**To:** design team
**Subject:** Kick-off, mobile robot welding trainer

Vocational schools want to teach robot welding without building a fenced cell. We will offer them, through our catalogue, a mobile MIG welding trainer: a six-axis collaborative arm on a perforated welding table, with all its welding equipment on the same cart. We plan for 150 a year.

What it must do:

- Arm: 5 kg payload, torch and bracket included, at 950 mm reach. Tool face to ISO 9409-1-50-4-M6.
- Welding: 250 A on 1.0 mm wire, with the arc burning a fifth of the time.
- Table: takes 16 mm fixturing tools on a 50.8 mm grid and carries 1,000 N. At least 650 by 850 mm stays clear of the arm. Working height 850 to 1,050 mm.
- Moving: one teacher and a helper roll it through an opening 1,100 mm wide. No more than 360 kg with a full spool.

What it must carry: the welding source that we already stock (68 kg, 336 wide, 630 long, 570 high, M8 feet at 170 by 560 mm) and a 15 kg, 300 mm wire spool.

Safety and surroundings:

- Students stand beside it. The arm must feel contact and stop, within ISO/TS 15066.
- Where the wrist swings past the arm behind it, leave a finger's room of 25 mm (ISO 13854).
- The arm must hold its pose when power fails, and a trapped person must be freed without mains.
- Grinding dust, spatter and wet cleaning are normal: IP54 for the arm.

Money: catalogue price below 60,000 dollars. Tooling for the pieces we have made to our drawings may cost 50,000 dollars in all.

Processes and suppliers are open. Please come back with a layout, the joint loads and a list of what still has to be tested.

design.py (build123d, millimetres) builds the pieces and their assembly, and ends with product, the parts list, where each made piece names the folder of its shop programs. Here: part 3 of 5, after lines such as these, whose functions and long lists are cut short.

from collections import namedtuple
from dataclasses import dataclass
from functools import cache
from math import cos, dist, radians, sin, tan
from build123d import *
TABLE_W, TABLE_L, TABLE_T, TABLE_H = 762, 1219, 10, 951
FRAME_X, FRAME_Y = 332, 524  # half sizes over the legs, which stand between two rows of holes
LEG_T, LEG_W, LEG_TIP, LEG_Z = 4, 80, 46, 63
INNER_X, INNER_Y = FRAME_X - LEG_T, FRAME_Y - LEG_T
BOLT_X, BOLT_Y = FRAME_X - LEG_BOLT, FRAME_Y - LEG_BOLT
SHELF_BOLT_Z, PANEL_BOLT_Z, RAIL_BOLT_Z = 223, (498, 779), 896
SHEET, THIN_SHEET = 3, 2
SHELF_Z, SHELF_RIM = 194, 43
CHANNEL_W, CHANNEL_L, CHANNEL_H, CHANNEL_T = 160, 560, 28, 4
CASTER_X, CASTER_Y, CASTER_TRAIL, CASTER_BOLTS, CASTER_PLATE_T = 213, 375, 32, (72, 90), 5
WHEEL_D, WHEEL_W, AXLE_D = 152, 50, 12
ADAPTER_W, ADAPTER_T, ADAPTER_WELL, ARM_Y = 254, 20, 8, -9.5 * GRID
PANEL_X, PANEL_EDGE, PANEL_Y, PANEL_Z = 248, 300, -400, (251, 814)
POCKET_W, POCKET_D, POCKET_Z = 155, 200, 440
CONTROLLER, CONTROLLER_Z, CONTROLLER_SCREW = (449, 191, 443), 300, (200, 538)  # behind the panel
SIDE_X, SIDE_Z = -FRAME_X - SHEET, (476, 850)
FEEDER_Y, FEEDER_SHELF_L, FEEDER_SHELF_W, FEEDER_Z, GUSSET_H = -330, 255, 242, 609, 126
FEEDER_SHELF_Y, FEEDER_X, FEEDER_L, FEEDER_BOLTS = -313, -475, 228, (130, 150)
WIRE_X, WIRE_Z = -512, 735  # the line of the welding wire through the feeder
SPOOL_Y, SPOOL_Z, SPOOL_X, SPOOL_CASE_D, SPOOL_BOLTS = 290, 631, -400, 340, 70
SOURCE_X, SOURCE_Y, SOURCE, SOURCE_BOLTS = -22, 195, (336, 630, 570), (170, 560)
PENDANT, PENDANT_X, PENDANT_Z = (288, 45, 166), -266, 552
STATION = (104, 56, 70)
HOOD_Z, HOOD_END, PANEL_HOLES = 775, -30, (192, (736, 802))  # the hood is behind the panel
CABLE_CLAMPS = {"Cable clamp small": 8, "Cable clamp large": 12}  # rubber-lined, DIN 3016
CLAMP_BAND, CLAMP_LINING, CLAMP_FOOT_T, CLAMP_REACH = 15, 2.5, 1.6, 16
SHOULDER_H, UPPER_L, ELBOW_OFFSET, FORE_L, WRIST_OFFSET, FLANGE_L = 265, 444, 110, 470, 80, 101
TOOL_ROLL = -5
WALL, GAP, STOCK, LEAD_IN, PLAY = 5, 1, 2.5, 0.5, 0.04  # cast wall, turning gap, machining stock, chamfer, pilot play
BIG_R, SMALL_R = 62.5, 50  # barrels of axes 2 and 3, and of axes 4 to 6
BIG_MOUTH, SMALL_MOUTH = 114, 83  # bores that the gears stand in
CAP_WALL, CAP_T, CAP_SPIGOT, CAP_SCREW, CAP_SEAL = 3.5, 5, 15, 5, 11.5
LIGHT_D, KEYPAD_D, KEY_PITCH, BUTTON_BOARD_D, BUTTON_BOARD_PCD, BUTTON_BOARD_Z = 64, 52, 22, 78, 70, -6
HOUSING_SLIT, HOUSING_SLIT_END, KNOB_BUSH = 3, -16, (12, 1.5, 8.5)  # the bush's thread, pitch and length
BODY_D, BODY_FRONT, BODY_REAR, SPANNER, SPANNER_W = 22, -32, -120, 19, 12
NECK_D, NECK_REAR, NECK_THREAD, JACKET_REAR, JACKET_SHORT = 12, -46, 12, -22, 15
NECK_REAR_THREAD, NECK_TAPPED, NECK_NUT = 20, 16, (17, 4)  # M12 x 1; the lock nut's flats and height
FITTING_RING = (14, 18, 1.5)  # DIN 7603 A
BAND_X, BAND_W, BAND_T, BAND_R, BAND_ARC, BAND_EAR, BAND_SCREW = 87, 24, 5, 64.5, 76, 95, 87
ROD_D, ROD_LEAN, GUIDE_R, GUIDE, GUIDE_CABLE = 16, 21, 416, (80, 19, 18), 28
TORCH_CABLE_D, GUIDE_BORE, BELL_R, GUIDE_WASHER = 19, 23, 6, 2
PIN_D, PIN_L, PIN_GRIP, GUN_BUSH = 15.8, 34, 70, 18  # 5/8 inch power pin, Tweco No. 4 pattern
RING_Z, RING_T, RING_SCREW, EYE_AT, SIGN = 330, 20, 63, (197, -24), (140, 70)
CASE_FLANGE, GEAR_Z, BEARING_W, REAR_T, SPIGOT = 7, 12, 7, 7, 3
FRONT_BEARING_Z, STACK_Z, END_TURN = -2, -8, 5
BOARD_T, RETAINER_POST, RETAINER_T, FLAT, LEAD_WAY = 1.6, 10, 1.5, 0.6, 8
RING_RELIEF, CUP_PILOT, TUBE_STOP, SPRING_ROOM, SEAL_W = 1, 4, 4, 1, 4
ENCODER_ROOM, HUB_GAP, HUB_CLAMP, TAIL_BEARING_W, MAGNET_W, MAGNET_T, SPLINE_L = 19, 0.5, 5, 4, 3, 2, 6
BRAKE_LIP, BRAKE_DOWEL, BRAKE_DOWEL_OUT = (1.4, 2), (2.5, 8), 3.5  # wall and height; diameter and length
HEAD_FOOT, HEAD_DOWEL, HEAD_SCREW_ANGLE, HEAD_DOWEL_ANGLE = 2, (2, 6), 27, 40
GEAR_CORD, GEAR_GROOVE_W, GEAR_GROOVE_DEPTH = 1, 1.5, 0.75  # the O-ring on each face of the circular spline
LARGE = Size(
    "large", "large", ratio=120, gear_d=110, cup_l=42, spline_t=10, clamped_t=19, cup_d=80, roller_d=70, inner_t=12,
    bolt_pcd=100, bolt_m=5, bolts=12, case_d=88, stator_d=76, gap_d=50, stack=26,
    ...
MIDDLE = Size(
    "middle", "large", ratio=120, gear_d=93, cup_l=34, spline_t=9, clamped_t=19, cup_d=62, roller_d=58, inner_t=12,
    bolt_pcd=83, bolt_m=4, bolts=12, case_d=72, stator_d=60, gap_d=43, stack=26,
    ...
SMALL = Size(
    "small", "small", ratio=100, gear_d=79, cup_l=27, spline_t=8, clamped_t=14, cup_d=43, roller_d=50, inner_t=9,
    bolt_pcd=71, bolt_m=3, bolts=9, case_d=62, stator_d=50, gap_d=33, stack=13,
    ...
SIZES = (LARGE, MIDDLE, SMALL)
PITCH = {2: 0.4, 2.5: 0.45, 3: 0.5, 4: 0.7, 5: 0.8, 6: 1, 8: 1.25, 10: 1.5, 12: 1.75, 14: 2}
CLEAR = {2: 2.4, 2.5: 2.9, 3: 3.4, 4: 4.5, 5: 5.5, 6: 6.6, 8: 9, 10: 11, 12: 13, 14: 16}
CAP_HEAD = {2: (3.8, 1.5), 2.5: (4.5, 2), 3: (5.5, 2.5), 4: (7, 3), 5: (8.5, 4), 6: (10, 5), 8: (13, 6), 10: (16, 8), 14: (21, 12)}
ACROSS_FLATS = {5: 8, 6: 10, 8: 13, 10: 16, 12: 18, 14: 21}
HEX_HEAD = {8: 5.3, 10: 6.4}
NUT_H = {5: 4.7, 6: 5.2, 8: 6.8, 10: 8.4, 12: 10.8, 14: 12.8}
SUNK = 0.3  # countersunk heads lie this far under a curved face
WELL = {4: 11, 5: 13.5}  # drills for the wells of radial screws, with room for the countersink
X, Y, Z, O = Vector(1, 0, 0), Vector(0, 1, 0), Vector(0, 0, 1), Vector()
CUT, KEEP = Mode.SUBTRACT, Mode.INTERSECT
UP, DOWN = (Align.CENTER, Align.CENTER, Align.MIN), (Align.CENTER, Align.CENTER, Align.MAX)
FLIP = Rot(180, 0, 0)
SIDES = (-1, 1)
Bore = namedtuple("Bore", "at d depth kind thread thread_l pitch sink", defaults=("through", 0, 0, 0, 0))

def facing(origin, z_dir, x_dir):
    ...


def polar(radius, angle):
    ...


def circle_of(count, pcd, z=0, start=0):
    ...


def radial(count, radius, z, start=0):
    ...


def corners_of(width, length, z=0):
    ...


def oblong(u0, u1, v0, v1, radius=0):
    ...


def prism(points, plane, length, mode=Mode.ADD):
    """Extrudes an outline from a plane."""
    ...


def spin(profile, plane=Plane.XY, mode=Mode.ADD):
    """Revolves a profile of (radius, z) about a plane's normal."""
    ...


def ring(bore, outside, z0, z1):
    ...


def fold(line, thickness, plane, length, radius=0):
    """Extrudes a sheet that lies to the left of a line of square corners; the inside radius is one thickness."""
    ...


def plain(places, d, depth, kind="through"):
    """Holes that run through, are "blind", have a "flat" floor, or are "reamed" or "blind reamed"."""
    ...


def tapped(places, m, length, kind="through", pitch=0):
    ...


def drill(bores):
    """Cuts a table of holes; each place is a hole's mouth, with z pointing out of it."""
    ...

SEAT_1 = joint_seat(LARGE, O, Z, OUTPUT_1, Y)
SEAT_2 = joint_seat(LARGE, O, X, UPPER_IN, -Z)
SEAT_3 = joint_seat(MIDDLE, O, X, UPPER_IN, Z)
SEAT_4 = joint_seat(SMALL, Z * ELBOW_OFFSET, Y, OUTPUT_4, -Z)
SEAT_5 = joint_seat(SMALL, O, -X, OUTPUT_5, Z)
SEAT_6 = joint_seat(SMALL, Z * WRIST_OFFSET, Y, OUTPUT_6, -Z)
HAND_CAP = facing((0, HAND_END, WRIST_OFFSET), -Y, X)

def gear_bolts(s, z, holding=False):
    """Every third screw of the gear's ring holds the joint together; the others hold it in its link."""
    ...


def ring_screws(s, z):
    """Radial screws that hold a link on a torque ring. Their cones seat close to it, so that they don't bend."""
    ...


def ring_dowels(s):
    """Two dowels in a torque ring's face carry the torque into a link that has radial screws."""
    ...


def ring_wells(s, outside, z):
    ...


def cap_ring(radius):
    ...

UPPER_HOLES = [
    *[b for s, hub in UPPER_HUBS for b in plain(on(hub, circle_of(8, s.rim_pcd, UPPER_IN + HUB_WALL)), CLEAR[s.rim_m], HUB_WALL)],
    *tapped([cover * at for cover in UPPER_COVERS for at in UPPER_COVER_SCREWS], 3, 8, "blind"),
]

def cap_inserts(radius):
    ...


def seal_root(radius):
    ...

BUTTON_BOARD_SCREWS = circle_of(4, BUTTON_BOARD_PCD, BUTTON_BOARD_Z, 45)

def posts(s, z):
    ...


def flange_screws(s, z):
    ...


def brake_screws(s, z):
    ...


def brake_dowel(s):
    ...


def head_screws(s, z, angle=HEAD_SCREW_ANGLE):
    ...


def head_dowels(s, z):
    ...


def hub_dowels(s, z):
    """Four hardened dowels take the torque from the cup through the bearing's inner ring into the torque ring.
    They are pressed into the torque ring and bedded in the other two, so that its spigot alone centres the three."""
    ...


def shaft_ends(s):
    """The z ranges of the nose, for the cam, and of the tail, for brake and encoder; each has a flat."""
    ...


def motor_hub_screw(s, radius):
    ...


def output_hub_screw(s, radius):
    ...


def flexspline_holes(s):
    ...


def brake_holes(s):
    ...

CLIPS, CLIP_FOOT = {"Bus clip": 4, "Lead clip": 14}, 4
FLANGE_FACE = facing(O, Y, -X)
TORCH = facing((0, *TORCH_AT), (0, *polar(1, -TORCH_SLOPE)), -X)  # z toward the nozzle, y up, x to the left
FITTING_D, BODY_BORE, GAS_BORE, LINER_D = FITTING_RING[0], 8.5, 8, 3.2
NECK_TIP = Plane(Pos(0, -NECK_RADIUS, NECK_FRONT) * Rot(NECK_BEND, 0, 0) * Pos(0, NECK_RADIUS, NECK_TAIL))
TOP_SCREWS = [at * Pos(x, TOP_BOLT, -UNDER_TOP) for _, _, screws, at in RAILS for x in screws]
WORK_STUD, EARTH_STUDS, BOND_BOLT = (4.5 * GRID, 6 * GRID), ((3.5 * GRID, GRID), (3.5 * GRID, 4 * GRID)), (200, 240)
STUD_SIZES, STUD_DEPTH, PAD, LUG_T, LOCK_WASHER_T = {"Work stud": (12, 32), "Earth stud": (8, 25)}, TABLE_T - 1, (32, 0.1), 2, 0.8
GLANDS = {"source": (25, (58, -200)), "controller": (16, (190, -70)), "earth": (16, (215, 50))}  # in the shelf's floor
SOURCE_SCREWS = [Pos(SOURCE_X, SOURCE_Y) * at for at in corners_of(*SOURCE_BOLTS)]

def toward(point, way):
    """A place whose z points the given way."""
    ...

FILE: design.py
def make_shelf():
    corner = 10  # left free for the legs' bends
    with BuildPart() as shelf:
        for plane, half, length in ((Plane.XZ, INNER_X, INNER_Y - corner), (Plane.YZ, INNER_Y, INNER_X - corner)):
            fold([(-half, SHELF_RIM), (-half, 0), (half, 0), (half, SHELF_RIM)], SHEET, plane.offset(-length), 2 * length)
        z = SHELF_BOLT_Z - SHELF_Z
        drill(plain([toward((a * BOLT_X, b * INNER_Y, z), Y * b) for a in SIDES for b in SIDES], CLEAR[10], SHEET))
        drill(plain([toward((a * INNER_X, b * BOLT_Y, z), X * a) for a in SIDES for b in SIDES], CLEAR[10], SHEET))
        casters = [caster * at for caster in corners_of(2 * CASTER_X, 2 * CASTER_Y) for at in corners_of(*CASTER_BOLTS)]
        drill(plain([at * FLIP for at in casters + SOURCE_SCREWS + [Pos(*BOND_BOLT)]] + [toward((0, -INNER_Y, z), -Y)], CLEAR[8], SHEET))
        drill([Bore(Pos(*at) * FLIP, m + 0.5, SHEET) for m, at in GLANDS.values()])
    return shelf.part


def make_caster_channel():
    half = CHANNEL_W / 2
    with BuildPart() as channel:
        fold([(half, -CHANNEL_H), (half, 0), (-half, 0), (-half, -CHANNEL_H)], CHANNEL_T, Plane.YZ.offset(-CHANNEL_L / 2), CHANNEL_L)
        drill(plain([Pos(k * CASTER_X, 0) * at for k in SIDES for at in corners_of(*CASTER_BOLTS)], CLEAR[8], CHANNEL_T))
    return channel.part


CONTROLLER_SCREWS = [toward((k * CONTROLLER_SCREW[0], PANEL_Y, CONTROLLER_SCREW[1]), -Y) for k in SIDES]
CONTROLLER_LOW_SCREWS = [toward((k * 51, PANEL_Y, POCKET_Z - 12), -Y) for k in SIDES]
HOOD_SCREWS = [toward((k * PANEL_HOLES[0], PANEL_Y, PANEL_HOLES[1][1]), -Y) for k in SIDES]


def make_end_panel():
    low, high = PANEL_Z
    with BuildPart() as panel:
        fold([(-PANEL_EDGE, -INNER_Y), (-PANEL_X, -INNER_Y), (-PANEL_X, PANEL_Y), (PANEL_X, PANEL_Y), (PANEL_X, -INNER_Y), (PANEL_EDGE, -INNER_Y)],
             SHEET, Plane.XY.offset(low), high - low)
        drill(plain([toward((k * BOLT_X, -INNER_Y, z), -Y) for k in SIDES for z in PANEL_BOLT_Z], CLEAR[10], SHEET))
        drill(plain(CONTROLLER_SCREWS, CLEAR[8], SHEET))
        drill(plain([toward((k * PANEL_HOLES[0], PANEL_Y, z), -Y) for k in SIDES for z in PANEL_HOLES[1]] + CONTROLLER_LOW_SCREWS, CLEAR[6], SHEET))
    return panel.part


def make_spatter_hood():
    """It roofs the controller, its plugs and those of the source against what falls through the table. Its sides stand on the controller."""
    half, front, foot, corner = CONTROLLER[0] / 2 - 2, PANEL_Y + SHEET, CONTROLLER_Z + CONTROLLER[2], 6
    with BuildPart() as hood:
        fold([(half, foot), (half, HOOD_Z), (-half, HOOD_Z), (-half, foot)], THIN_SHEET, Plane.XZ.offset(-HOOD_END), HOOD_END - front - corner, 3)
        fold([(front, PANEL_Z[1]), (front, HOOD_Z - THIN_SHEET), (HOOD_END, HOOD_Z - THIN_SHEET)], THIN_SHEET, Plane.YZ.offset(corner - half),
             2 * (half - corner), 3)
        drill(plain([at * Pos(0, 0, -SHEET) for at in HOOD_SCREWS], CLEAR[6], THIN_SHEET))
    return hood.part


def make_pocket_half():
    """Two of these, one turned over, are welded into an open box."""
    half = POCKET_W / 2
    with BuildPart() as pocket:
        fold([(-half, 0), (-half, -POCKET_D), (half, -POCKET_D)], THIN_SHEET, Plane.XY.offset(THIN_SHEET), POCKET_D - THIN_SHEET, 3)
    return pocket.part


FEEDER_SHELF_BOLTS = [(FEEDER_SHELF_Y + a * 85, FEEDER_Z - drop) for a in SIDES for drop in (35, 100)]
SIDE_PLATE_BOLT = (-13, 813)


def make_side_plate():
    """Its x is the cart's y, and its y the height."""
    (low, high), ear, notch, step = SIDE_Z, BOLT_Y + 32, FRAME_Y - LEG_W - 3, PANEL_BOLT_Z[1] + 18
    with BuildPart() as plate:
        prism([(-ear, low, 8), (ear, low, 8), (ear, step, 8), (notch, step, 4), (notch, high, 4), (-notch, high, 4), (-notch, step, 4), (-ear, step, 8)],
              Plane.XY, SHEET)
        drill(plain([Pos(k * BOLT_Y, z, SHEET) for k in SIDES for z in PANEL_BOLT_Z], CLEAR[10], SHEET))
        drill(plain([Pos(y, z, SHEET) for y, z in (*FEEDER_SHELF_BOLTS, SIDE_PLATE_BOLT)], CLEAR[8], SHEET))
    return plate.part


FEEDER_SCREWS = [Pos(FEEDER_X, FEEDER_Y, FEEDER_Z) * at for at in corners_of(*FEEDER_BOLTS)]
FEEDER_SHELF_AT = Pos(SIDE_X, FEEDER_SHELF_Y, FEEDER_Z)

def make_feeder_shelf():
    """Under the corners of its bends, the gussets run back to the side plate and bear on it."""
    half, corner, home = FEEDER_SHELF_L / 2, 8, FEEDER_SHELF_AT.inverse()
    with BuildPart() as shelf:
        fold([(half, -GUSSET_H), (half, 0), (-half, 0), (-half, -GUSSET_H)], SHEET, Plane.YZ.offset(-FEEDER_SHELF_W), FEEDER_SHELF_W - corner)
        prism([(-FEEDER_SHELF_W, -69), (-FEEDER_SHELF_W, -GUSSET_H), (-133, -GUSSET_H)], Plane.XZ.offset(-half), FEEDER_SHELF_L, CUT)
        for y in (-half, half - SHEET):
            prism(oblong(-corner, 0, -GUSSET_H, -corner), Plane.XZ.offset(y), SHEET)
        fold([(0, -GUSSET_H), (0, 0), (-FEEDER_SHELF_W, 0)], SHEET, Plane.XZ.offset(corner - half), FEEDER_SHELF_L - 2 * corner)
        drill(plain([home * toward((SIDE_X, y, z), X) for y, z in FEEDER_SHELF_BOLTS], CLEAR[8], SHEET))
        drill(plain([home * at for at in FEEDER_SCREWS], CLEAR[6], SHEET))
    return shelf.part


SPOOL = facing((SPOOL_X, SPOOL_Y, SPOOL_Z), -X, -Y)  # x toward the feeder, y up
SPOOL_SCREWS = corners_of(SPOOL_BOLTS, SPOOL_BOLTS)
SPOOL_COVER_SCREWS = circle_of(3, SPOOL_CASE_D + 10, 26, 90)


def make_spool_bracket():
    half, depth, low, high, web = 103, SIDE_X - SPOOL_X, SIDE_Z[0] - SPOOL_Z + 6, 300, 190
    with BuildPart() as bracket:
        fold([(half, -depth), (half, 0), (-half, 0), (-half, -depth)], SHEET, Plane.XZ.offset(-web), web - low)
        for x in (-half, half - SHEET):
            prism([(web, -depth), (high, -depth), (high, 12 - depth), (web, -9)], Plane.YZ.offset(x), SHEET)
        drill(plain(SPOOL_SCREWS, 8.7, SHEET))
    return bracket.part


PENDANT_HOOKS = (-98, 98)


def make_pendant_holder():
    """It lies on the leg, with the bolts at x = 0."""
    low, high = PANEL_BOLT_Z
    lip = SHEET + PENDANT[1] + 1
    with BuildPart() as holder:
        wing, ledge, top = PENDANT_HOOKS[1] + 15, PENDANT_Z + 20, PENDANT_Z + PENDANT[2]
        side = [(22, low - 15, 6), (wing - 36, PENDANT_Z), (wing - 36, ledge), (wing, ledge), (wing, top, 6), (wing - 30, top), (22, high + 15, 6)]
        prism(side + [(-p[0], *p[1:]) for p in side[::-1]], Plane.XZ, -SHEET)
        for x in PENDANT_HOOKS:
            fold([(0, PENDANT_Z + 20), (0, PENDANT_Z - SHEET), (lip + SHEET, PENDANT_Z - SHEET), (lip + SHEET, PENDANT_Z + 16)], SHEET, Plane.YZ.offset(x - 15), 30)
        drill(plain([toward((0, SHEET, z), Y) for z in PANEL_BOLT_Z], CLEAR[10], SHEET))
    return holder.part


# ---------------------------------------------------------------- bought units of the cart
AXLE_Z = WHEEL_D / 2 - SHELF_Z + CHANNEL_T  # from a caster's top


def caster_plate():
    prism(oblong(-50, 50, -57, 57, 8), Plane.XY, -CASTER_PLATE_T)
    drill(plain(corners_of(*CASTER_BOLTS), CLEAR[8], CASTER_PLATE_T))


def caster_fork(top, trail):
    inside = WHEEL_W / 2 + 5
    prism([(-34, top), (34, top), (20 - trail, AXLE_Z - 16, 12), (-20 - trail, AXLE_Z - 16, 12), (-34 - trail / 2, top - 40, 20)], Plane.YZ.offset(-inside - 5), 2 * inside + 10)
    prism(oblong(-inside, inside, -90, 90), Plane.XY.offset(top - 5), -150, CUT)
    axle = facing((0, -trail, AXLE_Z), X, Y)
    spin(ring(0, AXLE_D, -inside - 16, inside + 16), axle)
    for k in SIDES:
        prism([polar(10.4, 60 * n) for n in range(6)], axle.offset(k * (inside + 5)), k * 8)


def make_rigid_caster():
    with BuildPart() as caster:
        caster_plate()
        caster_fork(-CASTER_PLATE_T, 0)
    return caster.part


def make_swivel_plate():
    with BuildPart() as plate:
        caster_plate()
        spin([(0, -5), (34, -5), (34, -14, 3), (8, -14), (8, -19.2), (16, -19.2), (16, -24), (0, -24)])
    return plate.part


def make_swivel_fork():  # at work the cart stands on its feet; the caster's brake isn't drawn
    with BuildPart() as fork:
        caster_fork(-14.1, CASTER_TRAIL)
        drill(plain([Pos(0, 0, -14.1)], 16.1, 5))
    return fork.part


def make_wheel():
    r, half, bore = WHEEL_D / 2, WHEEL_W / 2, AXLE_D / 2 + 0.05
    side = [(bore, half + 4.8), (18, half + 4.8), (20, 10), (r - 18, 10), (r - 15, half), (r, half, 6)]
    with BuildPart() as wheel:
        spin(side + [(p[0], -p[1], *p[2:]) for p in side[::-1]])
    return wheel.part


def make_levelling_foot():
    with BuildPart() as foot:
        spin([(0, 0), (22, 0), (22, 7, 2), (9, 12), (6, 16), (6, 82, -1), (0, 82)])
        prism([polar(9.8, 60 * n) for n in range(6)], Plane.XY.offset(14), 8)
    return foot.part


SOCKET_H, RELEASE_PITCH = 12, 28
CONTROLLER_SOCKETS = {name: (toward((x, CONTROLLER[1], z), Y), d) for name, x, z, d in (  # on its back, under the hood
    ("arm", 190, 385, 28), ("station", 190, 320, 15), ("pendant", 190, 270, 15), ("network", -60, 200, 18), ("mains", 190, 60, 15))}
SOURCE_SOCKETS = {name: (toward((x, 15 - SOURCE[1] / 2, z), -Y), d) for name, x, z, d in (
    ("network", -38, 70, 18), ("feeder", -90, 70, 15), ("mains", 80, 70, 28))}
FEEDER_SOCKETS = {name: (toward((x, FEEDER_L / 2, z), Y), d) for name, x, z, d in (("control", 76, 80, 15), ("electrode", 24, 80, 24), ("gas", 50, 34, 14))}
STUDS = {name: toward((x, SOURCE[1] / 2 + 3, 104), Y) for name, x in (("electrode", -18), ("work", 58))}


def sockets(table):
    for at, d in table.values():
        spin([(0, 0), (d / 2 + 3, 0), (d / 2 + 3, 3), (d / 2, 3), (d / 2, SOCKET_H), (0, SOCKET_H)], Plane(at))


def make_controller():
    width, depth, height = CONTROLLER
    with BuildPart() as cabinet:
        prism(oblong(-width / 2, width / 2, 0, depth, 5), Plane.XY, height)
        for k in SIDES:
            with Locations(facing((k * width / 2, depth / 2, 300), X * k, Y)):
                with GridLocations(0, 16, 1, 12):
                    Box(120, 6, 4, mode=CUT)
        # one guarded button an axis lets its brake go while it is held
        with Locations(facing((width / 2, depth / 2, height - 25), X, Y)):
            with GridLocations(RELEASE_PITCH, 0, len(DRIVES), 1):
                Cylinder(10, 6, align=UP)
                with Locations((0, 0, 4)):
                    Cylinder(8, 2, align=UP, mode=CUT)
        # a handle, a cover strip and a row of screw heads on its left side
        left = facing((-width / 2, 0, 0), -X, -Y)
        prism(oblong(1 - depth, -100, 40, 190, 6), left, 8)
        prism(oblong(22 - depth, -128, 62, 168, 4), left, 8, CUT)
        prism(oblong(-72, -52, 34, 190, 2), left, 2)
        with Locations(left.location * Pos(-88, 20)):
            with GridLocations(36, 0, 4, 1):
                Cylinder(5, 3, align=UP)
        sockets(CONTROLLER_SOCKETS)
        drill(CONTROLLER_HOLES)
    return cabinet.part


CONTROLLER_AT = Pos(0, PANEL_Y + SHEET, CONTROLLER_Z)
CONTROLLER_HOLES = [b for m, places in ((8, CONTROLLER_SCREWS), (6, CONTROLLER_LOW_SCREWS))
                    for b in tapped([CONTROLLER_AT.inverse() * at * Pos(0, 0, -SHEET) for at in places], m, 2 * m)]
SOURCE_HOLES = tapped([at * FLIP for at in corners_of(*SOURCE_BOLTS)], 8, 16)
SOURCE_FRONT = facing((0, SOURCE[1] / 2 - 15, 0), Y, -X)
SOURCE_BAR_Z = SOURCE[2] - 14


def make_source_case():
    width, length, height = SOURCE
    x, y = width / 2, length / 2 - 15
    with BuildPart() as case:
        prism(oblong(-x + 4, x - 4, 20, height - 14, 10), Plane.XZ.offset(-y), 2 * y)
        with Locations(*corners_of(*SOURCE_BOLTS)):
            Cylinder(18, 20, align=UP)
        for a in SIDES:
            for b in SIDES:
                # corner bumpers, and the lugs of the handles
                for low, high in ((14, 60), (height - 52, height)):
                    prism(oblong(a * (x - 42), a * (x + 2), low, high, 14), Plane.XZ.offset(-b * (y - 70)), -b * 88)
                prism(oblong(a * 88, a * 118, height - 56, height + 2, 12), Plane.XZ.offset(-b * (y - 10)), -b * 30)
                wells = [(103, y + 20, height - 42), (x - 20, y + 18, height - 30), (x - 20, y + 18, 44)]
                drill(plain([toward((a * u, b * v, z), Y * b) for u, v, z in wells], 11, 8, "flat"))
            with Locations(facing((a * (x - 4), -130, 280), X * a, Y)):
                with GridLocations(0, 16, 1, 23):
                    Box(110, 6, 6, mode=CUT)
        sockets(SOURCE_SOCKETS)
        drill(SOURCE_HOLES)
    return case.part


def make_source_front():
    x, top = SOURCE[0] / 2 - 12, SOURCE[2] - 58
    with BuildPart() as front:
        prism([(-x, 62), (-x + 32, 62), (-x + 32, 24), (x - 32, 24), (x - 32, 62), (x, 62), (x - 8, top), (86, top), (86, top + 34), (-86, top + 34),
               (-86, top), (-x + 8, top)], Plane.XY, 14)
        prism(oblong(-88, 88, 350, 500, 5), Plane.XY, 19)  # bezel of the display
        prism(oblong(-76, 76, 362, 488, 4), Plane.XY.offset(8), 12, CUT)
        prism(oblong(-112, 112, 40, 306, 12), Plane.XY, 16)
        prism(oblong(-100, 60, 62, 200, 4), Plane.XY.offset(2), 16, CUT)  # bay of the output studs
        for x0 in (-88, -12):
            prism(oblong(x0, x0 + 60, 76, 150, 14), Plane.XY, 18)
            with Locations((x0 + 30, 132, 18)):
                with GridLocations(9, 0, 5, 1):
                    Box(3, 26, 2, align=UP)  # ribs of the stud's cover
        prism(oblong(66, 92, 258, 296, 3), Plane.XY, 22)  # mains switch
        for u, v, d, height in ((86, 78, 26, 22), (86, 126, 20, 22), (0, 424, 24, 20), (-52, 50, 10, 19), (22, 50, 10, 19), (80, 172, 12, 20),
                                (72, 238, 8, 19), (98, 238, 8, 19)):
            spin(ring(0, d, 0, height), Plane((u, v, 0)))
        for k in SIDES:
            prism(oblong(k * 12, k * 64, 448, 478, 2), Plane.XY, 10)
    return front.part


def make_source_handle():
    with BuildPart() as bar:
        Cylinder(9, 176)
    return bar.part


FEEDER_HOLES = tapped([at * FLIP for at in corners_of(*FEEDER_BOLTS)], 6, 11)
WIRE_AT = (WIRE_X - FEEDER_X, WIRE_Z - FEEDER_Z)
GUN_AT = facing((WIRE_AT[0], -FEEDER_L / 2 - GUN_BUSH, WIRE_AT[1]), -Y, Z).location
GUN_HOLES = tapped([GUN_AT * at for at in radial(1, 16, -GUN_BUSH / 2)], 6, 9)
FEEDER_KNOBS = [Pos(WIRE_AT[0], k * 86, 187) for k in SIDES]


def make_feeder_case():
    x, half = WIRE_AT[0], FEEDER_L / 2
    with BuildPart() as case:
        prism([(-100, 0), (104, 0), (104, 104, 8), (52, 156, 8), (36, 156), (36, 166), (-4, 187, 6), (-110, 187, 4), (-110, 18), (-100, 18)],
              Plane.XZ.offset(-half), FEEDER_L)
        prism([(x - 27, 12), (x + 29, 12), (x + 29, 150, 4), (x - 27, 150, 22)], Plane.XZ.offset(-half), FEEDER_L, CUT)
        for y in (-75, 45):
            spin(ring(0, 16, y, y + 30), facing((40, 0, 162), Y, X))  # hinges of the door
        sockets(FEEDER_SOCKETS)
        drill(FEEDER_HOLES)
    return case.part


def make_feeder_drive():
    x, z = WIRE_AT
    half = FEEDER_L / 2
    with BuildPart() as drive:
        prism([(x - 27, 12), (x + 29, 12), (x + 29, 148, 4), (x - 27, 148, 24)], Plane.XZ.offset(10 - half), FEEDER_L - 20)
        spin([(0, -half - GUN_BUSH), (16, -half - GUN_BUSH, -2), (16, 0), (9, 0), (9, half + 14, -2), (0, half + 14)], facing((x, 0, z), Y, X))
        drill(plain([GUN_AT], PIN_D + 0.1, PIN_L + 1, "flat"))
        drill(GUN_HOLES)
    return drive.part


def make_feeder_knob():
    with BuildPart() as knob:
        spin([(0, 0), (16, 0), (16, 2), (11, 2), (11, 28, 9), (0, 28)])
    return knob.part


SPOOL_CASE_HOLES = tapped(SPOOL_COVER_SCREWS, 4, 8)


def make_spool_case():
    r = SPOOL_CASE_D / 2
    with BuildPart() as case:
        spin([(0, 0), (65, 0), (65, 18), (r + 11, 18, 2), (r + 11, 26), (34, 26), (34, 36), (25.4, 36), (25.4, 150, -3), (0, 150)])  # 50.8 spindle
        drill(plain([at * Pos(0, 0, 26) for at in SPOOL_SCREWS], 11, 18, "flat"))
        drill(plain([at * Pos(0, 0, 8) for at in SPOOL_SCREWS], CLEAR[6], 8) + SPOOL_CASE_HOLES)
    return case.part


def make_wire_spool():  # ISO 544 S 300
    with BuildPart() as spool:
        spin([(25.6, 36), (150, 36), (150, 41), (140, 41), (140, 134), (150, 134), (150, 139), (25.6, 139)])
    return spool.part


SPOOL_OUTLET = (SPOOL_CASE_D / 2 + 22, WIRE_Z - SPOOL_Z, SPOOL_X - WIRE_X)


def make_spool_cover():
    r, (x, y, z) = SPOOL_CASE_D / 2, SPOOL_OUTLET
    with BuildPart() as cover:
        spin([(0, 26), (r + 11, 26), (r + 11, 30), (r, 30), (r - 3, 156, 8), (75, 186, 10), (0, 186)])
        with Locations(*circle_of(4, 440, 158)):
            Cone(152, 172, 30, align=UP, mode=CUT)  # dished panels leave a star of four ribs
        for k in range(4):
            prism([(r - 5, 30), (r + 2, 30), (r - 1, 148, 2), (r - 5, 148)], Plane.XZ.rotated((0, 0, 45 + 90 * k)).offset(-1.5), 3)  # ribs down the rim
        prism(oblong(-24, 24, -r - 13, 6 - r, 4), Plane.XY.offset(30), 44)  # catch
        prism([(40, 40), (x - 14, 40, 6), (x - 14, 140, 6), (40, 160)], Plane.XY.offset(42), 104)  # wire outlet
        spin([(0, -16), (16, -16), (16, -6), (9, -6), (9, 0), (0, 0)], facing((x, y, z), X, Y))
        spin([(0, 26), (r - 4, 26), (r - 7, 146), (75, 154), (34, 154), (34, 139.5), (26, 139.5), (26, 180), (0, 180)], mode=CUT)
        drill(plain([at * Pos(0, 0, 4) for at in SPOOL_COVER_SCREWS], CLEAR[4], 4))
    return cover.part


PENDANT_SCREEN = (-120, 48, 20, 152)
PENDANT_LEAD, PENDANT_RELIEF = toward((-PENDANT[0] / 2, 84, 28), -X), 36


def make_pendant():
    width, depth, height = PENDANT
    with BuildPart() as pendant:
        prism(oblong(-width / 2, width / 2, 0, height, 14), Plane.XY, depth)
        fillet(pendant.edges().filter_by(Axis.Z, reverse=True), 5)
        prism(oblong(*PENDANT_SCREEN, 2), Plane.XY.offset(depth), -2, CUT)
        spin([(0, 0), (24, 0), (24, 3), (8, 5), (8, 16), (14, 18), (14, 26, 4), (0, 26)], Plane((92, 86, depth)))  # joystick
        with Locations((92, 86, depth)):
            with PolarLocations(36, 8, 22.5):
                Cylinder(6, 3)
        spin([(0, 0), (10, 0), (10, 6), (16, 6), (16, 14, 3), (0, 14)], facing((108, height, depth / 2), Y, X))  # emergency stop
        spin([(0, -2), (10, -2), (10, 8), (5, PENDANT_RELIEF), (0, PENDANT_RELIEF)], Plane(PENDANT_LEAD))
    return pendant.part


FERRITE_AT, FERRITE = toward((226, 475, 553), (1, -3, 0)), (8, 20, 50)  # bore, diameter and length


def make_cable_ferrite():
    bore, outside, length = FERRITE
    with BuildPart() as ferrite:
        spin([(bore / 2, -length / 2), (outside / 2, -length / 2, 3), (outside / 2, length / 2, 3), (bore / 2, length / 2)])
    return ferrite.part


def make_pendant_screen():
    with BuildPart() as screen:
        prism(oblong(*PENDANT_SCREEN, 2), Plane.XY.offset(PENDANT[1] - 2), 1.5)
    return screen.part


STATION_HOLES = tapped([FLIP], 10, 18)


def make_button_station():
    width, depth, height = STATION
    with BuildPart() as station:
        prism(oblong(-width / 2, width / 2, 10, 10 + height, 8), Plane.XY, depth)
        fillet(station.edges().group_by(Axis.Z)[-1], 4)
        prism(oblong(-14, 14, -12, 20, 6), Plane.XY, 20)
        spin([(0, 0), (12, 0), (12, 5), (9, 5), (9, 18, 4), (0, 18)], facing((width / 2, 10 + height / 2, 16), X, Y))  # capped spare cable entry
        drill(STATION_HOLES)
    return station.part


def make_station_button():
    with BuildPart() as button:
        spin([(0, 0), (14, 0), (14, 10, 2), (0, 10)])
    return button.part


# ---------------------------------------------------------------- standard parts
def hexagon(across, z, height, mode=Mode.ADD):
    prism([polar(across / 2 / cos(radians(30)), 60 * k) for k in range(6)], Plane.XY.offset(z), height, mode)


def shank(m, length):
    return [(0, -length), (m / 2, -length, -0.12 * min(m, 5))]


def make_cap_screw(m, length):
    head, key = CAP_HEAD[m]
    with BuildPart() as screw:
        spin([*shank(m, length), (m / 2, 0), (head / 2, 0), (head / 2, m, -m / 10), (0, m)])
        hexagon(key, m, -0.55 * m, CUT)
    return screw.part


def make_button_screw(m, length):
    head, key = {3: (5.7, 2), 4: (7.6, 2.5), 6: (10.5, 4), 8: (14, 5)}[m]
    with BuildPart() as screw:
        spin([*shank(m, length), (m / 2, 0), (head / 2, 0), (head / 2, 0.1 * m), (0.4 * head, 0.36 * m), (0.23 * head, 0.55 * m), (0, 0.55 * m)])
        hexagon(key, 0.55 * m, -0.35 * m, CUT)
    return screw.part


def make_countersunk_screw(m, length):
    with BuildPart() as screw:
        spin([*shank(m, length), (m / 2, -0.62 * m), (1.12 * m, 0), (0, 0)])
        hexagon((m + 1) / 2, 0, -0.45 * m, CUT)
    return screw.part


def make_hex_bolt(m, length):
    with BuildPart() as bolt:
        spin([*shank(m, length), (m / 2, 0), (0, 0)])
        hexagon(ACROSS_FLATS[m], 0, HEX_HEAD[m])
    return bolt.part


def make_nut(m):
    with BuildPart() as nut:
        hexagon(ACROSS_FLATS[m], 0, NUT_H[m])
        Hole(m / 2)
    return nut.part


def make_clinch_nut():
    with BuildPart() as nut:
        spin([(3, -0.9), (4.35, -0.9), (4.35, 0), (5.5, 0), (5.5, 4), (3, 4)])
    return nut.part


def make_insert():
    with BuildPart() as insert:
        spin(ring(3, 4, -4, 0))
    return insert.part


def make_stud(m, length):
    with BuildPart() as stud:
        spin([*shank(m, length), (m / 2, 0, -0.6), (0, 0)])
    return stud.part


def make_washer(bore, outside, thickness):  # teeth and cones are drawn flat
    with BuildPart() as washer:
        spin(ring(bore, outside, 0, thickness))
    return washer.part


GLAND_SIZES = {16: (19, 25, 7.3), 25: (29, 32, 16)}  # across flats, height, cable
GLAND_THREAD, GLAND_NUT_T = 9, 5


def make_gland(m):
    across, height, cable = GLAND_SIZES[m]
    with BuildPart() as gland:
        spin([(0, -GLAND_THREAD), (m / 2, -GLAND_THREAD, -LEAD_IN), (m / 2, 6), (across / 2 - 0.5, 6), (across / 2 - 0.5, height, 4), (0, height)])
        hexagon(across, 0, 4)
        hexagon(across, 7, height - 13)
        spin(ring(0, cable, -GLAND_THREAD, height), mode=CUT)
    return gland.part


def make_gland_nut(m):
    with BuildPart() as nut:
        hexagon(m + 6, 0, GLAND_NUT_T)
        Hole(m / 2)
    return nut.part


def make_dowel(d, length):
    with BuildPart() as pin:
        spin([(0, 0), (d / 2, 0, -d / 10), (d / 2, length, -d / 10), (0, length)])
    return pin.part


def make_set_screw(m, length):
    with BuildPart() as screw:
        spin([*shank(m, length), (m / 2, 0), (0, 0)])
        hexagon(m / 2, 0, -m / 2, CUT)
    return screw.part


def make_standoff(length, stud):
    with BuildPart() as post:
        hexagon(5, 0, length)
        spin([*shank(3, stud), (1.5, 0), (0, 0)])
        drill(tapped([Pos(0, 0, length)], 3, 7))
    return post.part


# ---------------------------------------------------------------- list of pieces
WHITE, BLACK, RED = "#f1f1f3 paint", "#1d1d1f paint", "#c8142d paint"
CAST, ALLOY, STEEL, TOUGH = "aluminium A356", "aluminium 6061-T6", "mild steel S235", "alloy steel 42CrMo4"
PIECES = {}


def made(material, finish, *names):
    for name in names:
        PIECES[name] = {"folder": name.lower().replace(" ", "_"), "material": material, "finish": finish}


def bought(name, sold_as, material, finish, grams, threads=(), **more):
    PIECES[name] = {"bought": sold_as, "material": material, "finish": finish, "grams": grams, **({"threads": threads} if threads else {}), **more}


def female(bores):
    return [{"male": False, "d": b.thread, "pitch": b.pitch, "from": b.at.position, "to": (b.at * Pos(0, 0, -b.thread_l)).position} for b in bores]


def thread(d, z0, z1, pitch=0, male=True):
    return [{"male": male, "d": d, "pitch": pitch or PITCH[d], "from": [0, 0, z0], "to": [0, 0, z1]}]


made(CAST, WHITE, "Base", "Shoulder", "Upper arm", "Elbow", "Forearm", "Wrist")
made("PA12", WHITE, "Upper arm cover", "Forearm cover", "Elbow cap", "Barrel cap", "Wrist cap", "Button cap")
made("foam", "light grey rubber", "Upper arm gasket", "Seam gasket", "Forearm gasket", "Elbow gasket")  # closed-cell EPDM, ASTM D1056 2A1
made("acrylic", "#d5d8dc plastic", "Light ring")
made("aluminium 5052-H32", "aluminium", "Base floor")
made("aluminium 5052-H32", BLACK, "Handle lid", "Sign plate", "Button plate", "Rail plate")
made(ALLOY, "aluminium", "Tool flange")
made(ALLOY, "#1c1c1e paint", "Torch base", "Handle", "Torch saddle", "Torch clamp")
made(ALLOY, "#1c1c1e aluminium", "Neck collar")
made("phenolic laminate", "black plastic", "Torch housing")  # glass cloth grade PF GC 201, good for 140 C
made("acetal (POM)", "black plastic", "Cable guide", "Guide cap", "Arm ring", "Cable eye", "Eye cap")
made("brass C360", "brass", "Torch body")
made("copper", "copper", "Torch neck")
made("stainless steel 304", "stainless steel", "Neck jacket")
made("FR4", "green plastic", "Button board")
# All edges of the cart's sheets and plates, with their holes and notches, are rounded by 0.5 mm before folding and painting.
made(STEEL, "blackened steel", "Adapter plate")
made(STEEL, "dark grey steel", "Table top")
made(STEEL, BLACK, "Leg", "Foot plate", "End rail", "Side rail", "Shelf", "Caster channel", "End panel", "Pocket half", "Side plate", "Feeder shelf",
     "Spool bracket", "Pendant holder", "Spatter hood", "Spatter tray", "Cable hook")
made("structural steel S355", BLACK, "Band half", "Guide rod")
PIECES["Torch neck"]["threads"] = [{"male": True, "d": NECK_D, "pitch": 1, "from": NECK_TIP.origin, "to": NECK_TIP.offset(-NECK_THREAD).origin}]

for s, torque, amps, (gear_size, average, peak), braking, grams in (
    (LARGE, 1.85, 9, (32, 216, 353), 2.2, (470, 140, 350, 140, 290, 620, 280, 330, 35, 3.7)),
    (MIDDLE, 0.96, 6, (25, 108, 167), 1.2, (290, 60, 270, 85, 145, 480, 185, 180, 15, 2.4)),
    (SMALL, 0.38, 3, (17, 39, 54), 0.4, (130, 35, 200, 48, 58, 260, 110, 85, 10, 1.1)),
):
    made(ALLOY, "aluminium", f"Motor housing {s.name}", f"Front flange {s.name}", f"Rear flange {s.name}")
    made(TOUGH, "steel", f"Torque ring {s.name}")
    made("stainless steel 420", "stainless steel", f"Cable tube {s.name}")
    made("aluminium 5052-H32", "aluminium", f"Cable retainer {s.name}")
    motor = f"frameless brushless motor {s.stator_d} x {s.stack}, 18 slots 16 poles, 48 V {amps} A {torque} N m"
    gear = f"strain wave reducer, standard cup set size {gear_size} with hollow cam and four dowel holes in the boss, {s.gear_d} mm, {s.ratio}:1, {average} N m average, {peak} N m peak"
    rollers = f"sealed crossed roller bearing, flanged, with an O-ring groove, and four dowel holes in the inner ring, roller circle {s.roller_d}"
    brake = f"spring-applied holding brake {s.brake_d} h7 with dowel holes, 48 V 6 W, {braking} N m"
    units = [("Stator", motor, "copper", ()), ("Rotor", motor, "dark grey steel", ()), ("Circular spline", gear, "steel", ()),
             ("Flexspline", gear, "steel", female(flexspline_holes(s))), ("Wave generator", gear, "steel", ()),
             ("Output bearing outer", rollers, "steel", ()), ("Output bearing inner", rollers, "steel", ()),
             ("Brake", brake, "zinc steel", female(brake_holes(s))), ("Brake disc", brake, "dark grey steel", ())]
    for (name, sold_as, finish, threads), mass in zip(units, grams):
        bought(f"{name} {s.name}", sold_as, "steel", finish, mass, threads)
    bought(f"Hub dowel {s.name}", "hardened dowel pin ISO 8734 {} x {}".format(*s.hub_dowel), "steel", "steel", grams[-1])
for s, number, thin in ((LARGE, "sealed ball bearing 6806, 30 x 42 x 7", 6705), (SMALL, "BEARING 6804", 6703)):
    made(TOUGH, "steel", f"Rotor shaft {s.name}")
    made(ALLOY, "aluminium", f"Motor encoder hub {s.name}", f"Output encoder hub {s.name}")
    made("FR4", "green plastic", f"Drive board {s.name}")
    encoder = f"twin absolute magnetic ring encoder {2 * s.encoder_r:g} mm, 3.3 V SPI"
    bought(f"Bearing inner {s.name}", number, "steel", "steel", s.journal * 0.3)
    bought(f"Bearing outer {s.name}", number, "steel", "steel", s.journal * 0.5)
    bought(f"Wave spring {s.name}", f"wave washer for a {s.bearing_d} mm bearing, free height 2.5, fitted 1", "spring steel", "steel", 1, flexible=True)
    bought(f"Shaft seal {s.name}", f"radial shaft seal {s.journal} x {s.seal_d} x {SEAL_W} NBR", "rubber NBR", "black rubber", 2)
    bought(f"Tube seal {s.name}", "radial shaft seal {} x {} x {} NBR".format(s.tube_d, *s.tube_seal), "rubber NBR", "black rubber", 1)
    for name in ("Tail bearing inner", "Tail bearing outer"):
        bought(f"{name} {s.name}", "sealed ball bearing {}, {} x {} x {}".format(thin, *s.tail_bearing, TAIL_BEARING_W), "steel", "steel", s.journal / 8)
    bought(f"Brake hub {s.name}", f"splined hub of a holding brake, bored {s.nose_d} with a flat", "steel", "steel", s.journal - 10)
    bought(f"Encoder ring {s.name}", encoder, "steel", "dark grey steel", s.encoder_r / 4)
    bought(f"Encoder head {s.name}", encoder, "PBT-GF30", "blue plastic", 4)
    bought(f"Gap seal {s.name}", f"NBR face seal ring with one lip, {BIG_MOUTH if s is LARGE else SMALL_MOUTH} mm", "rubber NBR", "light grey rubber", 3.5)
    bought(f"Well plug {s.name}", f"ribbed blanking plug for a {WELL[s.radial_m]} mm hole", "silicone", "#f1f1f3 rubber", 0.6)
PIECES["Cap seal large"] = {"bought": f"ORING {2 * seal_root(BIG_R):g}x2"}
PIECES["Cap seal small"] = {"bought": f"ORING {2 * seal_root(SMALL_R):g}x2"}
for s in SIZES:
    PIECES[f"Gear seal {s.name}"] = {"bought": f"ORING {s.groove_d - GEAR_CORD}x{GEAR_CORD}"}  # NBR
    bought(f"Strain gauges {s.name}", f"strain gauge bridge on a {s.hub_d} mm flex ring with amplifier, 3.3 V", "polyimide", "orange plastic", 1)
STANDOFFS = {"Standoff long": (LARGE.post_l, 6), "Standoff short": (SMALL.post_l, 6), "Retainer standoff": (RETAINER_POST, 6)}
for name, (length, stud) in STANDOFFS.items():
    bought(name, f"hexagon standoff M3 x {length}, male-female", "steel", "zinc steel", length / 7, thread(3, 0, -stud) + thread(3, length, length - 7, male=False))
ARM_BUNDLE, WRIST_BUNDLE, BUS_FUSE = 4.2, 3.8, 8
GROMMETS = {"Tube grommet": (LARGE.tube_bore, ARM_BUNDLE), "Retainer grommet": (SMALL.tube_bore, ARM_BUNDLE), "Wrist grommet": (SMALL.tube_bore, WRIST_BUNDLE)}
for name, (hole, cable) in GROMMETS.items():
    bought(name, f"slit strain relief grommet for a {hole} mm hole and a {cable} mm bundle", "rubber EPDM", "black rubber", 1)
for name, cable in CLIPS.items():
    bought(name, f"self-adhesive cable clip {cable} mm", "PA6", "black plastic", cable / 5)
for name, cable in CABLE_CLAMPS.items():
    bought(name, f"rubber-lined steel cable clamp DIN 3016, {cable} x {CLAMP_BAND}, for M6", "steel", "zinc steel", cable)
bought("Cable ferrite", "snap-on ferrite clip for an 8 mm cable", "PA6", "black plastic", 35)
bought("Band liner", "EPDM clamp liner strip 24 x 2", "rubber EPDM", "black rubber", 10)
bought("Rod plug", "ribbed end plug for tube 16 x 2", "rubber EPDM", "black rubber", 1)
bought("Saddle washer", "saddle washer M6 for 16 mm tube", "PA6-GF30", "black plastic", 0.6)
bought("Keypad", "silicone keypad with two keys, self-adhesive", "silicone", "#dcdde0 rubber", 5)
bought("Tool socket", "M8 panel socket with moulded-in leads, 4 pins, 30 V 2 A", "brass", "nickel", 5, thread(8, 0, -8, 1))
bought("Supply socket", "M23 angled hybrid panel socket, 8 crimp pins, 63 V 20 A", "zinc", "nickel", 90)
bought("Teach button", "sealed push button M12, 24 V 1 A, with solder lugs", "stainless steel 304", "stainless steel", 8, thread(12, 0, -12, 1))
bought("Handle grommet", "strain relief grommet for an 8 mm hole and a 4 mm cable", "rubber EPDM", "black rubber", 1)
bought("Neck knob", "insulated clamping knob with M8 x 13 cone point stud and locking patch", "PA6-GF30", "black plastic", 26, thread(8, 13, 2.5))
bought("Knob bush", "threaded insert M8, outside M{} x {}, {} long".format(*KNOB_BUSH), "brass", "brass", 4,
       thread(KNOB_BUSH[0], 0, -KNOB_BUSH[2], KNOB_BUSH[1]) + thread(8, 0, -KNOB_BUSH[2], male=False))
bought("Gas diffuser", "MIG gas diffuser and tip holder, 350 A, M12 x 1 neck, for M8 tips", "brass", "brass", 28,
       thread(NECK_D, -10, 0, 1, male=False) + thread(8, 34, 22, male=False) + thread(14, 6, 15, 1))
bought("Contact tip", "MIG contact tip M8, CuCrZr, for 1.0 mm wire", "copper", "copper", 20, thread(8, 24, 32))
NOZZLE_UNIT = "screw-on MIG gas nozzle with insulator, 350 A, 15 mm bore"
bought("Gas nozzle", NOZZLE_UNIT, "brass", "brass", 70)
bought("Nozzle insulator", NOZZLE_UNIT, "phenolic laminate", "grey plastic", 5, thread(14, 4, 15, 1, male=False))
bought("Power pin", "5/8 inch power pin with gas seals, liner seat and insulating grip of a MIG torch cable, 350 A", "brass", "#2a2a2c plastic", 190)
bought("Cable sleeve", "end fitting M14 x 1 with insulating bend sleeve of a coaxial MIG torch cable, 350 A", "brass", "#2a2a2c plastic", 260,
       thread(FITTING_D, BODY_REAR, BODY_REAR + 14, 1))
bought("Wire liner", "coiled steel liner hose 3.2 x 1.6 for 1.0 mm welding wire", "spring steel", "steel", 25, flexible=True)
bought("Neck sleeve", "PTFE insulating hose 13 x 12, 260 C", "PTFE", "white plastic", 11, flexible=True)
bought("Neck nut", "thin brass lock nut M12 x 1, {} across flats, {} high".format(*NECK_NUT), "brass", "brass", 4.5,
       thread(NECK_D, 0, NECK_NUT[1], 1, male=False))
bought("Fitting ring", "copper sealing washer DIN 7603 A {} x {} x {}".format(*FITTING_RING), "copper", "copper", 1.3)
bought("Rigid caster", "rigid caster 152 x 50, 400 kg", "steel", BLACK, 1100)
bought("Rigid caster wheel", "rigid caster 152 x 50, 400 kg", "PA6", "black plastic", 900)
bought("Swivel plate", "swivel caster 152 x 50 with brake, 400 kg", "steel", BLACK, 650)
bought("Swivel fork", "swivel caster 152 x 50 with brake, 400 kg", "steel", BLACK, 850)
bought("Swivel caster wheel", "swivel caster 152 x 50 with brake, 400 kg", "PA6", "black plastic", 900)
bought("Levelling foot", "levelling foot M12 x 60, pad 44", "steel", "zinc steel", 170, thread(12, 22, 82))
bought("Controller", f"robot controller 230 V with switch and fuse, 48 V 500 W arm supply with {BUS_FUSE} A slow fuse and 51 V brake chopper, "
       "two-channel stop, and six hold-to-run brake release buttons with a back-up battery", "steel", "#2a2a2c paint", 25000, female(CONTROLLER_HOLES))
SOURCE_UNIT, FEEDER_UNIT = "MIG welding source 450 A, three-phase 208 to 575 V", "MIG feeder unit, 40 V motor with gas valve, 0.6 to 1.2 mm"
PENDANT_UNIT, STATION_UNIT = "teach pendant 24 V with emergency stop and enabling switch", "two-button station 24 V, start and stop"
bought("Source case", SOURCE_UNIT, "steel", RED, 64000, female(SOURCE_HOLES))
bought("Source front", SOURCE_UNIT, "PC", "#27272a plastic", 3600)
bought("Source handle", SOURCE_UNIT, "aluminium", "aluminium", 200)
bought("Feeder case", FEEDER_UNIT, "PC", "#d81e36 plastic", 3900, female(FEEDER_HOLES))
bought("Feeder drive", FEEDER_UNIT, "aluminium", "#55555a paint", 2000, female(GUN_HOLES))
bought("Feeder knob", FEEDER_UNIT, "PA6", "black plastic", 50)
bought("Spool case", "back plate of a wire spool enclosure with braked 51 mm spindle", "PP", "black plastic", 1500, female(SPOOL_CASE_HOLES))
bought("Spool cover", "cover of a wire spool enclosure 340 mm", "PP", "#222224 plastic", 1100)
bought("Wire spool", "spool of welding wire ER70S-6 1.0 mm, 15 kg", "steel", "copper", 15000)
bought("Pendant", PENDANT_UNIT, "PC-ABS", "#232325 plastic", 1100)
bought("Pendant screen", PENDANT_UNIT, "PC", "#171a28 plastic", 100)
bought("Button station", STATION_UNIT, "PC", "#232325 plastic", 260, female(STATION_HOLES))
bought("Station button", STATION_UNIT, "PC", "light grey plastic", 20)
PIECES["Insert"] = {"bought": "INSERT M3x4"}
PIECES["Clinch nut"] = {"bought": "CLINCH M6"}
for name, (m, length) in STUD_SIZES.items():
    PIECES[name] = {"bought": f"ROD M{m}x{length}"}
PIECES["Washer M12"] = {"bought": "ISO7089 M12"}
bought("Spring washer M12", "serrated conical safety washer 13 x 18 x 1.5", "spring steel", "zinc steel", 1.4)
for m, (_, _, lead) in GLAND_SIZES.items():
    bought(f"Gland M{m}", f"strain relief cable gland M{m} x 1.5 for a {lead:.0f} mm cable", "PA6", "black plastic", m - 10, thread(m, 0, -GLAND_THREAD, 1.5))
    bought(f"Gland nut M{m}", f"gland lock nut M{m} x 1.5", "PA6", "black plastic", m / 12, thread(m, 0, GLAND_NUT_T, 1.5, male=False))
bought("Lock washer", "toothed lock washer DIN 6798 A 8.4", "spring steel", "zinc steel", 0.7)


# ---------------------------------------------------------------- places of the copies, and the order of assembly
PLACES, BODIES, JOINS, JOINT_PARTS, CLAMPED = {}, {"cart": []}, [], {}, {}
# Cap screws are of class 12.9 and other socket screws 10.9, with zinc flake.
# Screws in metal, and all nuts but those of feet and studs, are set with medium thread locker.
# In each joint, anaerobic flange sealant closes the faces between cup, inner ring and torque ring against the gear's grease.
# The hub's dowels go into inner ring and cup wet with medium-strength retaining compound; the screws are tightened before it cures.
SCREW_STANDARDS = {"Cap screw": "ISO4762", "Button screw": "ISO7380", "Countersunk screw": "ISO10642", "Hex bolt": "ISO4017", "Set screw": "ISO4026"}

BASE_AT = Pos(0, ARM_Y, TABLE_H + ADAPTER_T)
SHOULDER_AT = BASE_AT * Pos(0, 0, SHOULDER_H)
UPPER_AT = SHOULDER_AT * facing(O, X, Z).location
ELBOW_AT = SHOULDER_AT * Pos(0, 0, UPPER_L)
FORE_AT = ELBOW_AT * Pos(0, 0, ELBOW_OFFSET)
WRIST_AT = FORE_AT * Pos(0, FORE_L, 0)
TOOL_AT = WRIST_AT * Pos(0, FLANGE_L, WRIST_OFFSET) * Rot(0, TOOL_ROLL, 0)
FLANGE_AT, TORCH_CLAMP_AT = TOOL_AT * FLANGE_FACE.location, TOOL_AT * TORCH.location
BUTTON_CAP_AT = WRIST_AT * HAND_CAP.location
BAND_AT = ELBOW_AT * Pos(BAND_X, 0, 0) * Rot(ROD_LEAN, 0, 0) * Plane.YZ.location
GUIDE_AT = ELBOW_AT * Pos(BAND_X + ROD_D / 2 + GUIDE_WASHER, *polar(GUIDE_R, 90 + ROD_LEAN)) * Rot(-45, 0, 0)
RING_AT = SHOULDER_AT * Pos(0, 0, RING_Z)
FEEDER_AT, SOURCE_AT = Pos(FEEDER_X, FEEDER_Y, FEEDER_Z), Pos(SOURCE_X, SOURCE_Y, SHELF_Z + SHEET)
PENDANT_AT = facing((PENDANT_X, FRAME_Y + SHEET, PENDANT_Z), Y, -X).location

STATION_AT = facing((BOLT_X, FRAME_Y, PANEL_BOLT_Z[1]), Y, -X).location

# A joint is screwed into the link "case" and turns the link "output"; "turned" is its angle as the arm stands.
Drive = namedtuple("Drive", "size at case output turned", defaults=(0,))
DRIVES = {
    1: Drive(LARGE, BASE_AT * SEAT_1.location, "cart", "shoulder"),
    2: Drive(LARGE, SHOULDER_AT * SEAT_2.location, "shoulder", "upper arm"),
    3: Drive(MIDDLE, ELBOW_AT * SEAT_3.location, "elbow", "upper arm"),
    4: Drive(SMALL, ELBOW_AT * SEAT_4.location, "elbow", "forearm"),
    5: Drive(SMALL, WRIST_AT * SEAT_5.location, "wrist", "forearm"),
    6: Drive(SMALL, WRIST_AT * SEAT_6.location, "wrist", "flange", TOOL_ROLL),
}
DOWELLED = (1, 4, 6)  # their links leave no way to the axial screws of a torque ring
LINKS = ["cart", "shoulder", "upper arm", "elbow", "forearm", "wrist", "flange"]


def fit(name, places, body="cart"):
    """Places copies of a piece on a body, and gives their names."""
    names = []
    for at in places if isinstance(places, list) else [places]:
        PLACES.setdefault(name, []).append(at)
        names.append(f"{name}-{len(PLACES[name])}")
    BODIES.setdefault(body, []).extend(names)
    return names


def copies(name, shape):
    return [at * shape for at in PLACES[name]]


def axis_of(at):
    return Plane(at).z_dir


def listed(vector, digits=4):
    return [round(v, digits) + 0.0 for v in vector]


def put(names, way=None, travel=200):
    return [{"put": names, **({"from": listed(way.normalized(), 6), "travel": travel} if way is not None else {})}]


def group(name, steps, way, travel=250, lift=0):
    """A group that is built on the bench; with a lift, it is lowered in front of its place first."""
    way_in = [{"put": [f"@{name}"], "path": [listed(way * travel), [0, 0, lift]]}] if lift else put([f"@{name}"], way, travel)
    return [{"group": name, "steps": steps}, *way_in]


def joined(names, to, how):
    JOINS.extend([name, to[0], how] for name in names)
    return names


def insert(name, places, body, travel, to=None, how="press"):
    """Steps that bring each copy in along its own axis."""
    ways = {}
    for at in places:
        names = fit(name, at, body)
        ways.setdefault(tuple(listed(axis_of(at), 6)), []).extend(joined(names, to, how) if to else names)
    return [step for way, names in ways.items() for step in put(names, Vector(way), travel)]


def screws(kind, m, length, places, body="cart", travel=0):
    PIECES[f"{kind} M{m}x{length}"] = {"bought": f"{SCREW_STANDARDS[kind]} M{m}x{length}", "finish": "zinc steel"}
    return insert(f"{kind} M{m}x{length}", places, body, travel or length + 15)


def dowels(d, length, places, body, to):
    """Presses dowels into a piece; each place is a dowel's buried end."""
    PIECES[f"Dowel {d}x{length}"] = {"bought": f"ISO2338 {d}x{length}"}
    return insert(f"Dowel {d}x{length}", places, body, 30, to)


def nuts(m, places, body="cart", travel=45):
    PIECES[f"Nut M{m}"] = {"bought": f"ISO4032 M{m}"}
    return insert(f"Nut M{m}", places, body, travel)


def bolted(m, length, grip, places, kind="Hex bolt", body="cart", travel=32):
    return screws(kind, m, length, places, body) + nuts(m, [at * Pos(0, 0, -grip) * FLIP for at in places], body, travel)


def within(frame, places, lift=0):
    return [frame * at * Pos(0, 0, lift) for at in places]


def cartridge(n):
    """Builds joint n on the bench. With two set screws undone, encoders, brake and gear come off again."""
    s, at, case, output, turned = DRIVES[n]
    rotor, front, parts = f"rotor {n}", axis_of(at), JOINT_PARTS.setdefault(n, {})
    frames = {case: at, output: at * Rot(0, 0, turned), rotor: at * Rot(0, 0, -22.5)}

    def part(name, body, z=0):
        size = s.name if f"{name} {s.name}" in PIECES else s.family
        parts[name] = fit(f"{name} {size}", frames[body] * Pos(0, 0, z), body)
        return parts[name]

    def bearing(z):
        return joined(part("Bearing inner", rotor, z), shaft, "press") + part("Bearing outer", case, z)

    housing, shaft, sensor = part("Motor housing", case), part("Rotor shaft", rotor), part("Torque ring", output)
    steps = put(housing) + put(joined(part("Stator", case), housing, "glue"), front)
    rear = part("Rear flange", case)
    pin = dowels(*BRAKE_DOWEL, [place * FLIP for place in within(at, brake_dowel(s), BRAKE_DOWEL[1] - BRAKE_DOWEL_OUT)], case, rear)
    bench = put(shaft) + put(joined(part("Rotor", rotor), shaft, "glue"), -front) + group(f"rear flange {n}", put(rear) + pin, -front)
    steps += group(f"rotor {n}", bench + put(bearing(s.rear_z), -front) + put(bearing(FRONT_BEARING_Z), front), -front)
    steps += screws("Cap screw", 3, 12, within(at, flange_screws(s, s.rear_z)), case, 40)
    steps += put(part("Wave spring", case, FRONT_BEARING_Z + BEARING_W), front)
    flange = part("Front flange", case)
    seal = joined(part("Shaft seal", case, FRONT_BEARING_Z + BEARING_W + SPRING_ROOM), flange, "press")
    sunk = GEAR_GROOVE_DEPTH - GEAR_CORD / 2
    steps += group(f"front flange {n}", put(flange) + put(seal, front) + put(part("Gear seal", case, GEAR_Z - sunk), front, 20), front)
    cam = joined(part("Wave generator", rotor), shaft, "press")
    seal = joined(part("Tube seal", rotor, shaft_ends(s)[0][1] + HUB_GAP), cam, "press")
    steps += put(part("Circular spline", case), front) + group(f"cam {n}", put(cam) + put(seal, front), front) + put(part("Flexspline", output), front)
    bench = put(part("Output bearing outer", case) + part("Output bearing inner", output))
    steps += group(f"output bearing {n}", bench + put(part("Gear seal", case, GEAR_Z + s.spline_t + sunk), -front, 20), front)
    steps += screws("Cap screw", s.bolt_m, s.flange_z - 1, within(at, gear_bolts(s, s.flange_z, holding=True)), case, 80)
    bench = put(sensor) + insert(f"Hub dowel {s.name}", [place * FLIP for place in within(frames[output], hub_dowels(s, s.web_z))], output, 40, sensor)
    if n in DOWELLED:
        d, length, proud = s.dowel
        bench += dowels(d, length, within(frames[output], ring_dowels(s), proud - length), output, sensor)
    bench += put(joined(part("Strain gauges", output), sensor, "glue"), front) + put(joined(part("Cable tube", output), sensor, "glue"), -front)
    steps += group(f"torque sensor {n}", bench, front)
    steps += screws("Cap screw", s.hub_m, 20 if s is SMALL else 25, within(frames[output], circle_of(8, s.hub_pcd, s.web_z, 22.5)), output)

    steps += insert("Standoff short" if s is SMALL else "Standoff long", within(at, posts(s, s.rear_z)), case, 30)
    steps += put(part("Brake hub", rotor), -front) + put(part("Brake", case) + part("Brake disc", rotor), -front)
    steps += screws("Cap screw", 2.5, 16 if s is SMALL else 25, within(at, brake_screws(s, s.brake_z)), case, 60)
    steps += dowels(*HEAD_DOWEL, within(at, head_dowels(s, s.brake_z - HEAD_FOOT), -HEAD_DOWEL[1]), case, parts["Brake"])
    hub = part("Motor encoder hub", rotor)
    steps += group(f"motor encoder {n}", put(hub) + put(joined(part("Encoder ring", rotor, s.tail_z), hub, "glue"), -front), -front)
    steps += screws("Set screw", 3, 5, within(frames[rotor], motor_hub_screw(s, s.nose_d / 2 - FLAT), 5), rotor)
    hub = part("Output encoder hub", output)
    bench = put(hub) + put(joined(part("Encoder ring", output, s.code_z), hub, "glue"), front)
    bench += put(joined(part("Tail bearing inner", output, s.tail_z), hub, "press") + part("Tail bearing outer", rotor, s.tail_z), front)
    steps += group(f"output encoder {n}", bench, -front)
    steps += screws("Set screw", 3, 5, within(frames[output], output_hub_screw(s, s.tube_d / 2), 5), output)
    return steps + put(part("Encoder head", case), -front) + screws("Cap screw", 2, 5, within(at, head_screws(s, s.brake_z - HEAD_FOOT)), case, 40)


def mount_joint(n, link, seam):
    """Screws joint n into its link from the output side, and fits its board from the other."""
    s, at, case, output, _ = DRIVES[n]
    front, board = axis_of(at), at * Pos(0, 0, s.board_z) * Rot(0, 0, 45) * FLIP
    steps, parts = group(f"joint {n}", cartridge(n), front), JOINT_PARTS[n]
    steps += screws("Cap screw", s.bolt_m, s.flange_z + 9, within(at, gear_bolts(s, s.flange_z)), case, 100)
    steps += insert(f"Gap seal {s.family}", [seam], case, 100, link, "glue")
    parts["Board"] = fit(f"Drive board {s.family}", board, case)
    holes = within(board, circle_of(4, 2 * s.post_r, BOARD_T))
    steps += put(parts["Board"], -front) + insert("Retainer standoff", holes[::2], case, 200) + screws("Cap screw", 3, 6, holes[1::2], case, 200)
    top = board * Pos(0, 0, BOARD_T + RETAINER_POST + RETAINER_T)
    retainer = fit(f"Cable retainer {s.name}", top * Pos(0, 0, -RETAINER_T), case)
    steps += put(retainer, -front) + screws("Cap screw", 3, 6, within(top, circle_of(2, 2 * s.post_r)), case, 200)
    rear, mouth = ("Wrist grommet", "Wrist grommet") if s is SMALL else ("Retainer grommet", "Tube grommet")
    parts["Rear grommet"] = joined(fit(rear, top, case), retainer, "press")
    parts["Front grommet"] = joined(fit(mouth, at * Pos(0, 0, s.web_z), output), parts["Torque ring"], "press")
    return steps + put(parts["Rear grommet"], -front) + put(parts["Front grommet"], front)


def rim_screws(n, wall, length):
    s, at, _, output, _ = DRIVES[n]
    steps = screws("Cap screw", s.rim_m, length, within(at, circle_of(8, s.rim_pcd, s.output_z + wall)), output, 80)
    JOINT_PARTS[n]["Rim screws"] = steps[-1]["put"]
    return steps


def radial_screws(s, frame, z, body, link=None, outside=0):
    """Screws a link to a torque ring from the side; on a painted link, plugs close the wells."""
    steps = screws("Countersunk screw", s.radial_m, 2 * s.radial_m + 2, within(frame, ring_screws(s, z)), body, 40)
    return steps + (insert(f"Well plug {s.name}", within(frame, ring_wells(s, outside, z), -SUNK), body, 20, link) if link else [])


def round_cap(name, at, radius, body, more=lambda cap: []):
    cap, way = fit(name, at, body), axis_of(at)
    seal = fit("Cap seal large" if radius == BIG_R else "Cap seal small", at * Pos(0, 0, -CAP_SEAL), body)
    steps = put(cap) + insert("Insert", within(at, cap_inserts(radius)), body, 20, cap) + put(seal, -way, 20) + more(cap)
    return group(cap[0].lower(), steps, way, 24, 140) + screws("Countersunk screw", 3, 8, within(at, cap_ring(radius), -SUNK), body)


def buttons(cap):
    at, way = BUTTON_CAP_AT, axis_of(BUTTON_CAP_AT)
    light = joined(fit("Light ring", at * Pos(0, 0, CAP_T - 1.5), "wrist"), cap, "glue")
    holes = [hole * FLIP for hole in within(at, BUTTON_BOARD_SCREWS)]
    return (insert("Insert", holes, "wrist", 30, cap) + put(light, way)
            + put(joined(fit("Keypad", at * Pos(0, 0, CAP_T + 0.5), "wrist"), light, "glue"), way)
            + put(fit("Button board", at * Pos(0, 0, BUTTON_BOARD_Z) * FLIP, "wrist"), -way)
            + screws("Cap screw", 3, 6, within(Pos(), holes, BOARD_T), "wrist"))
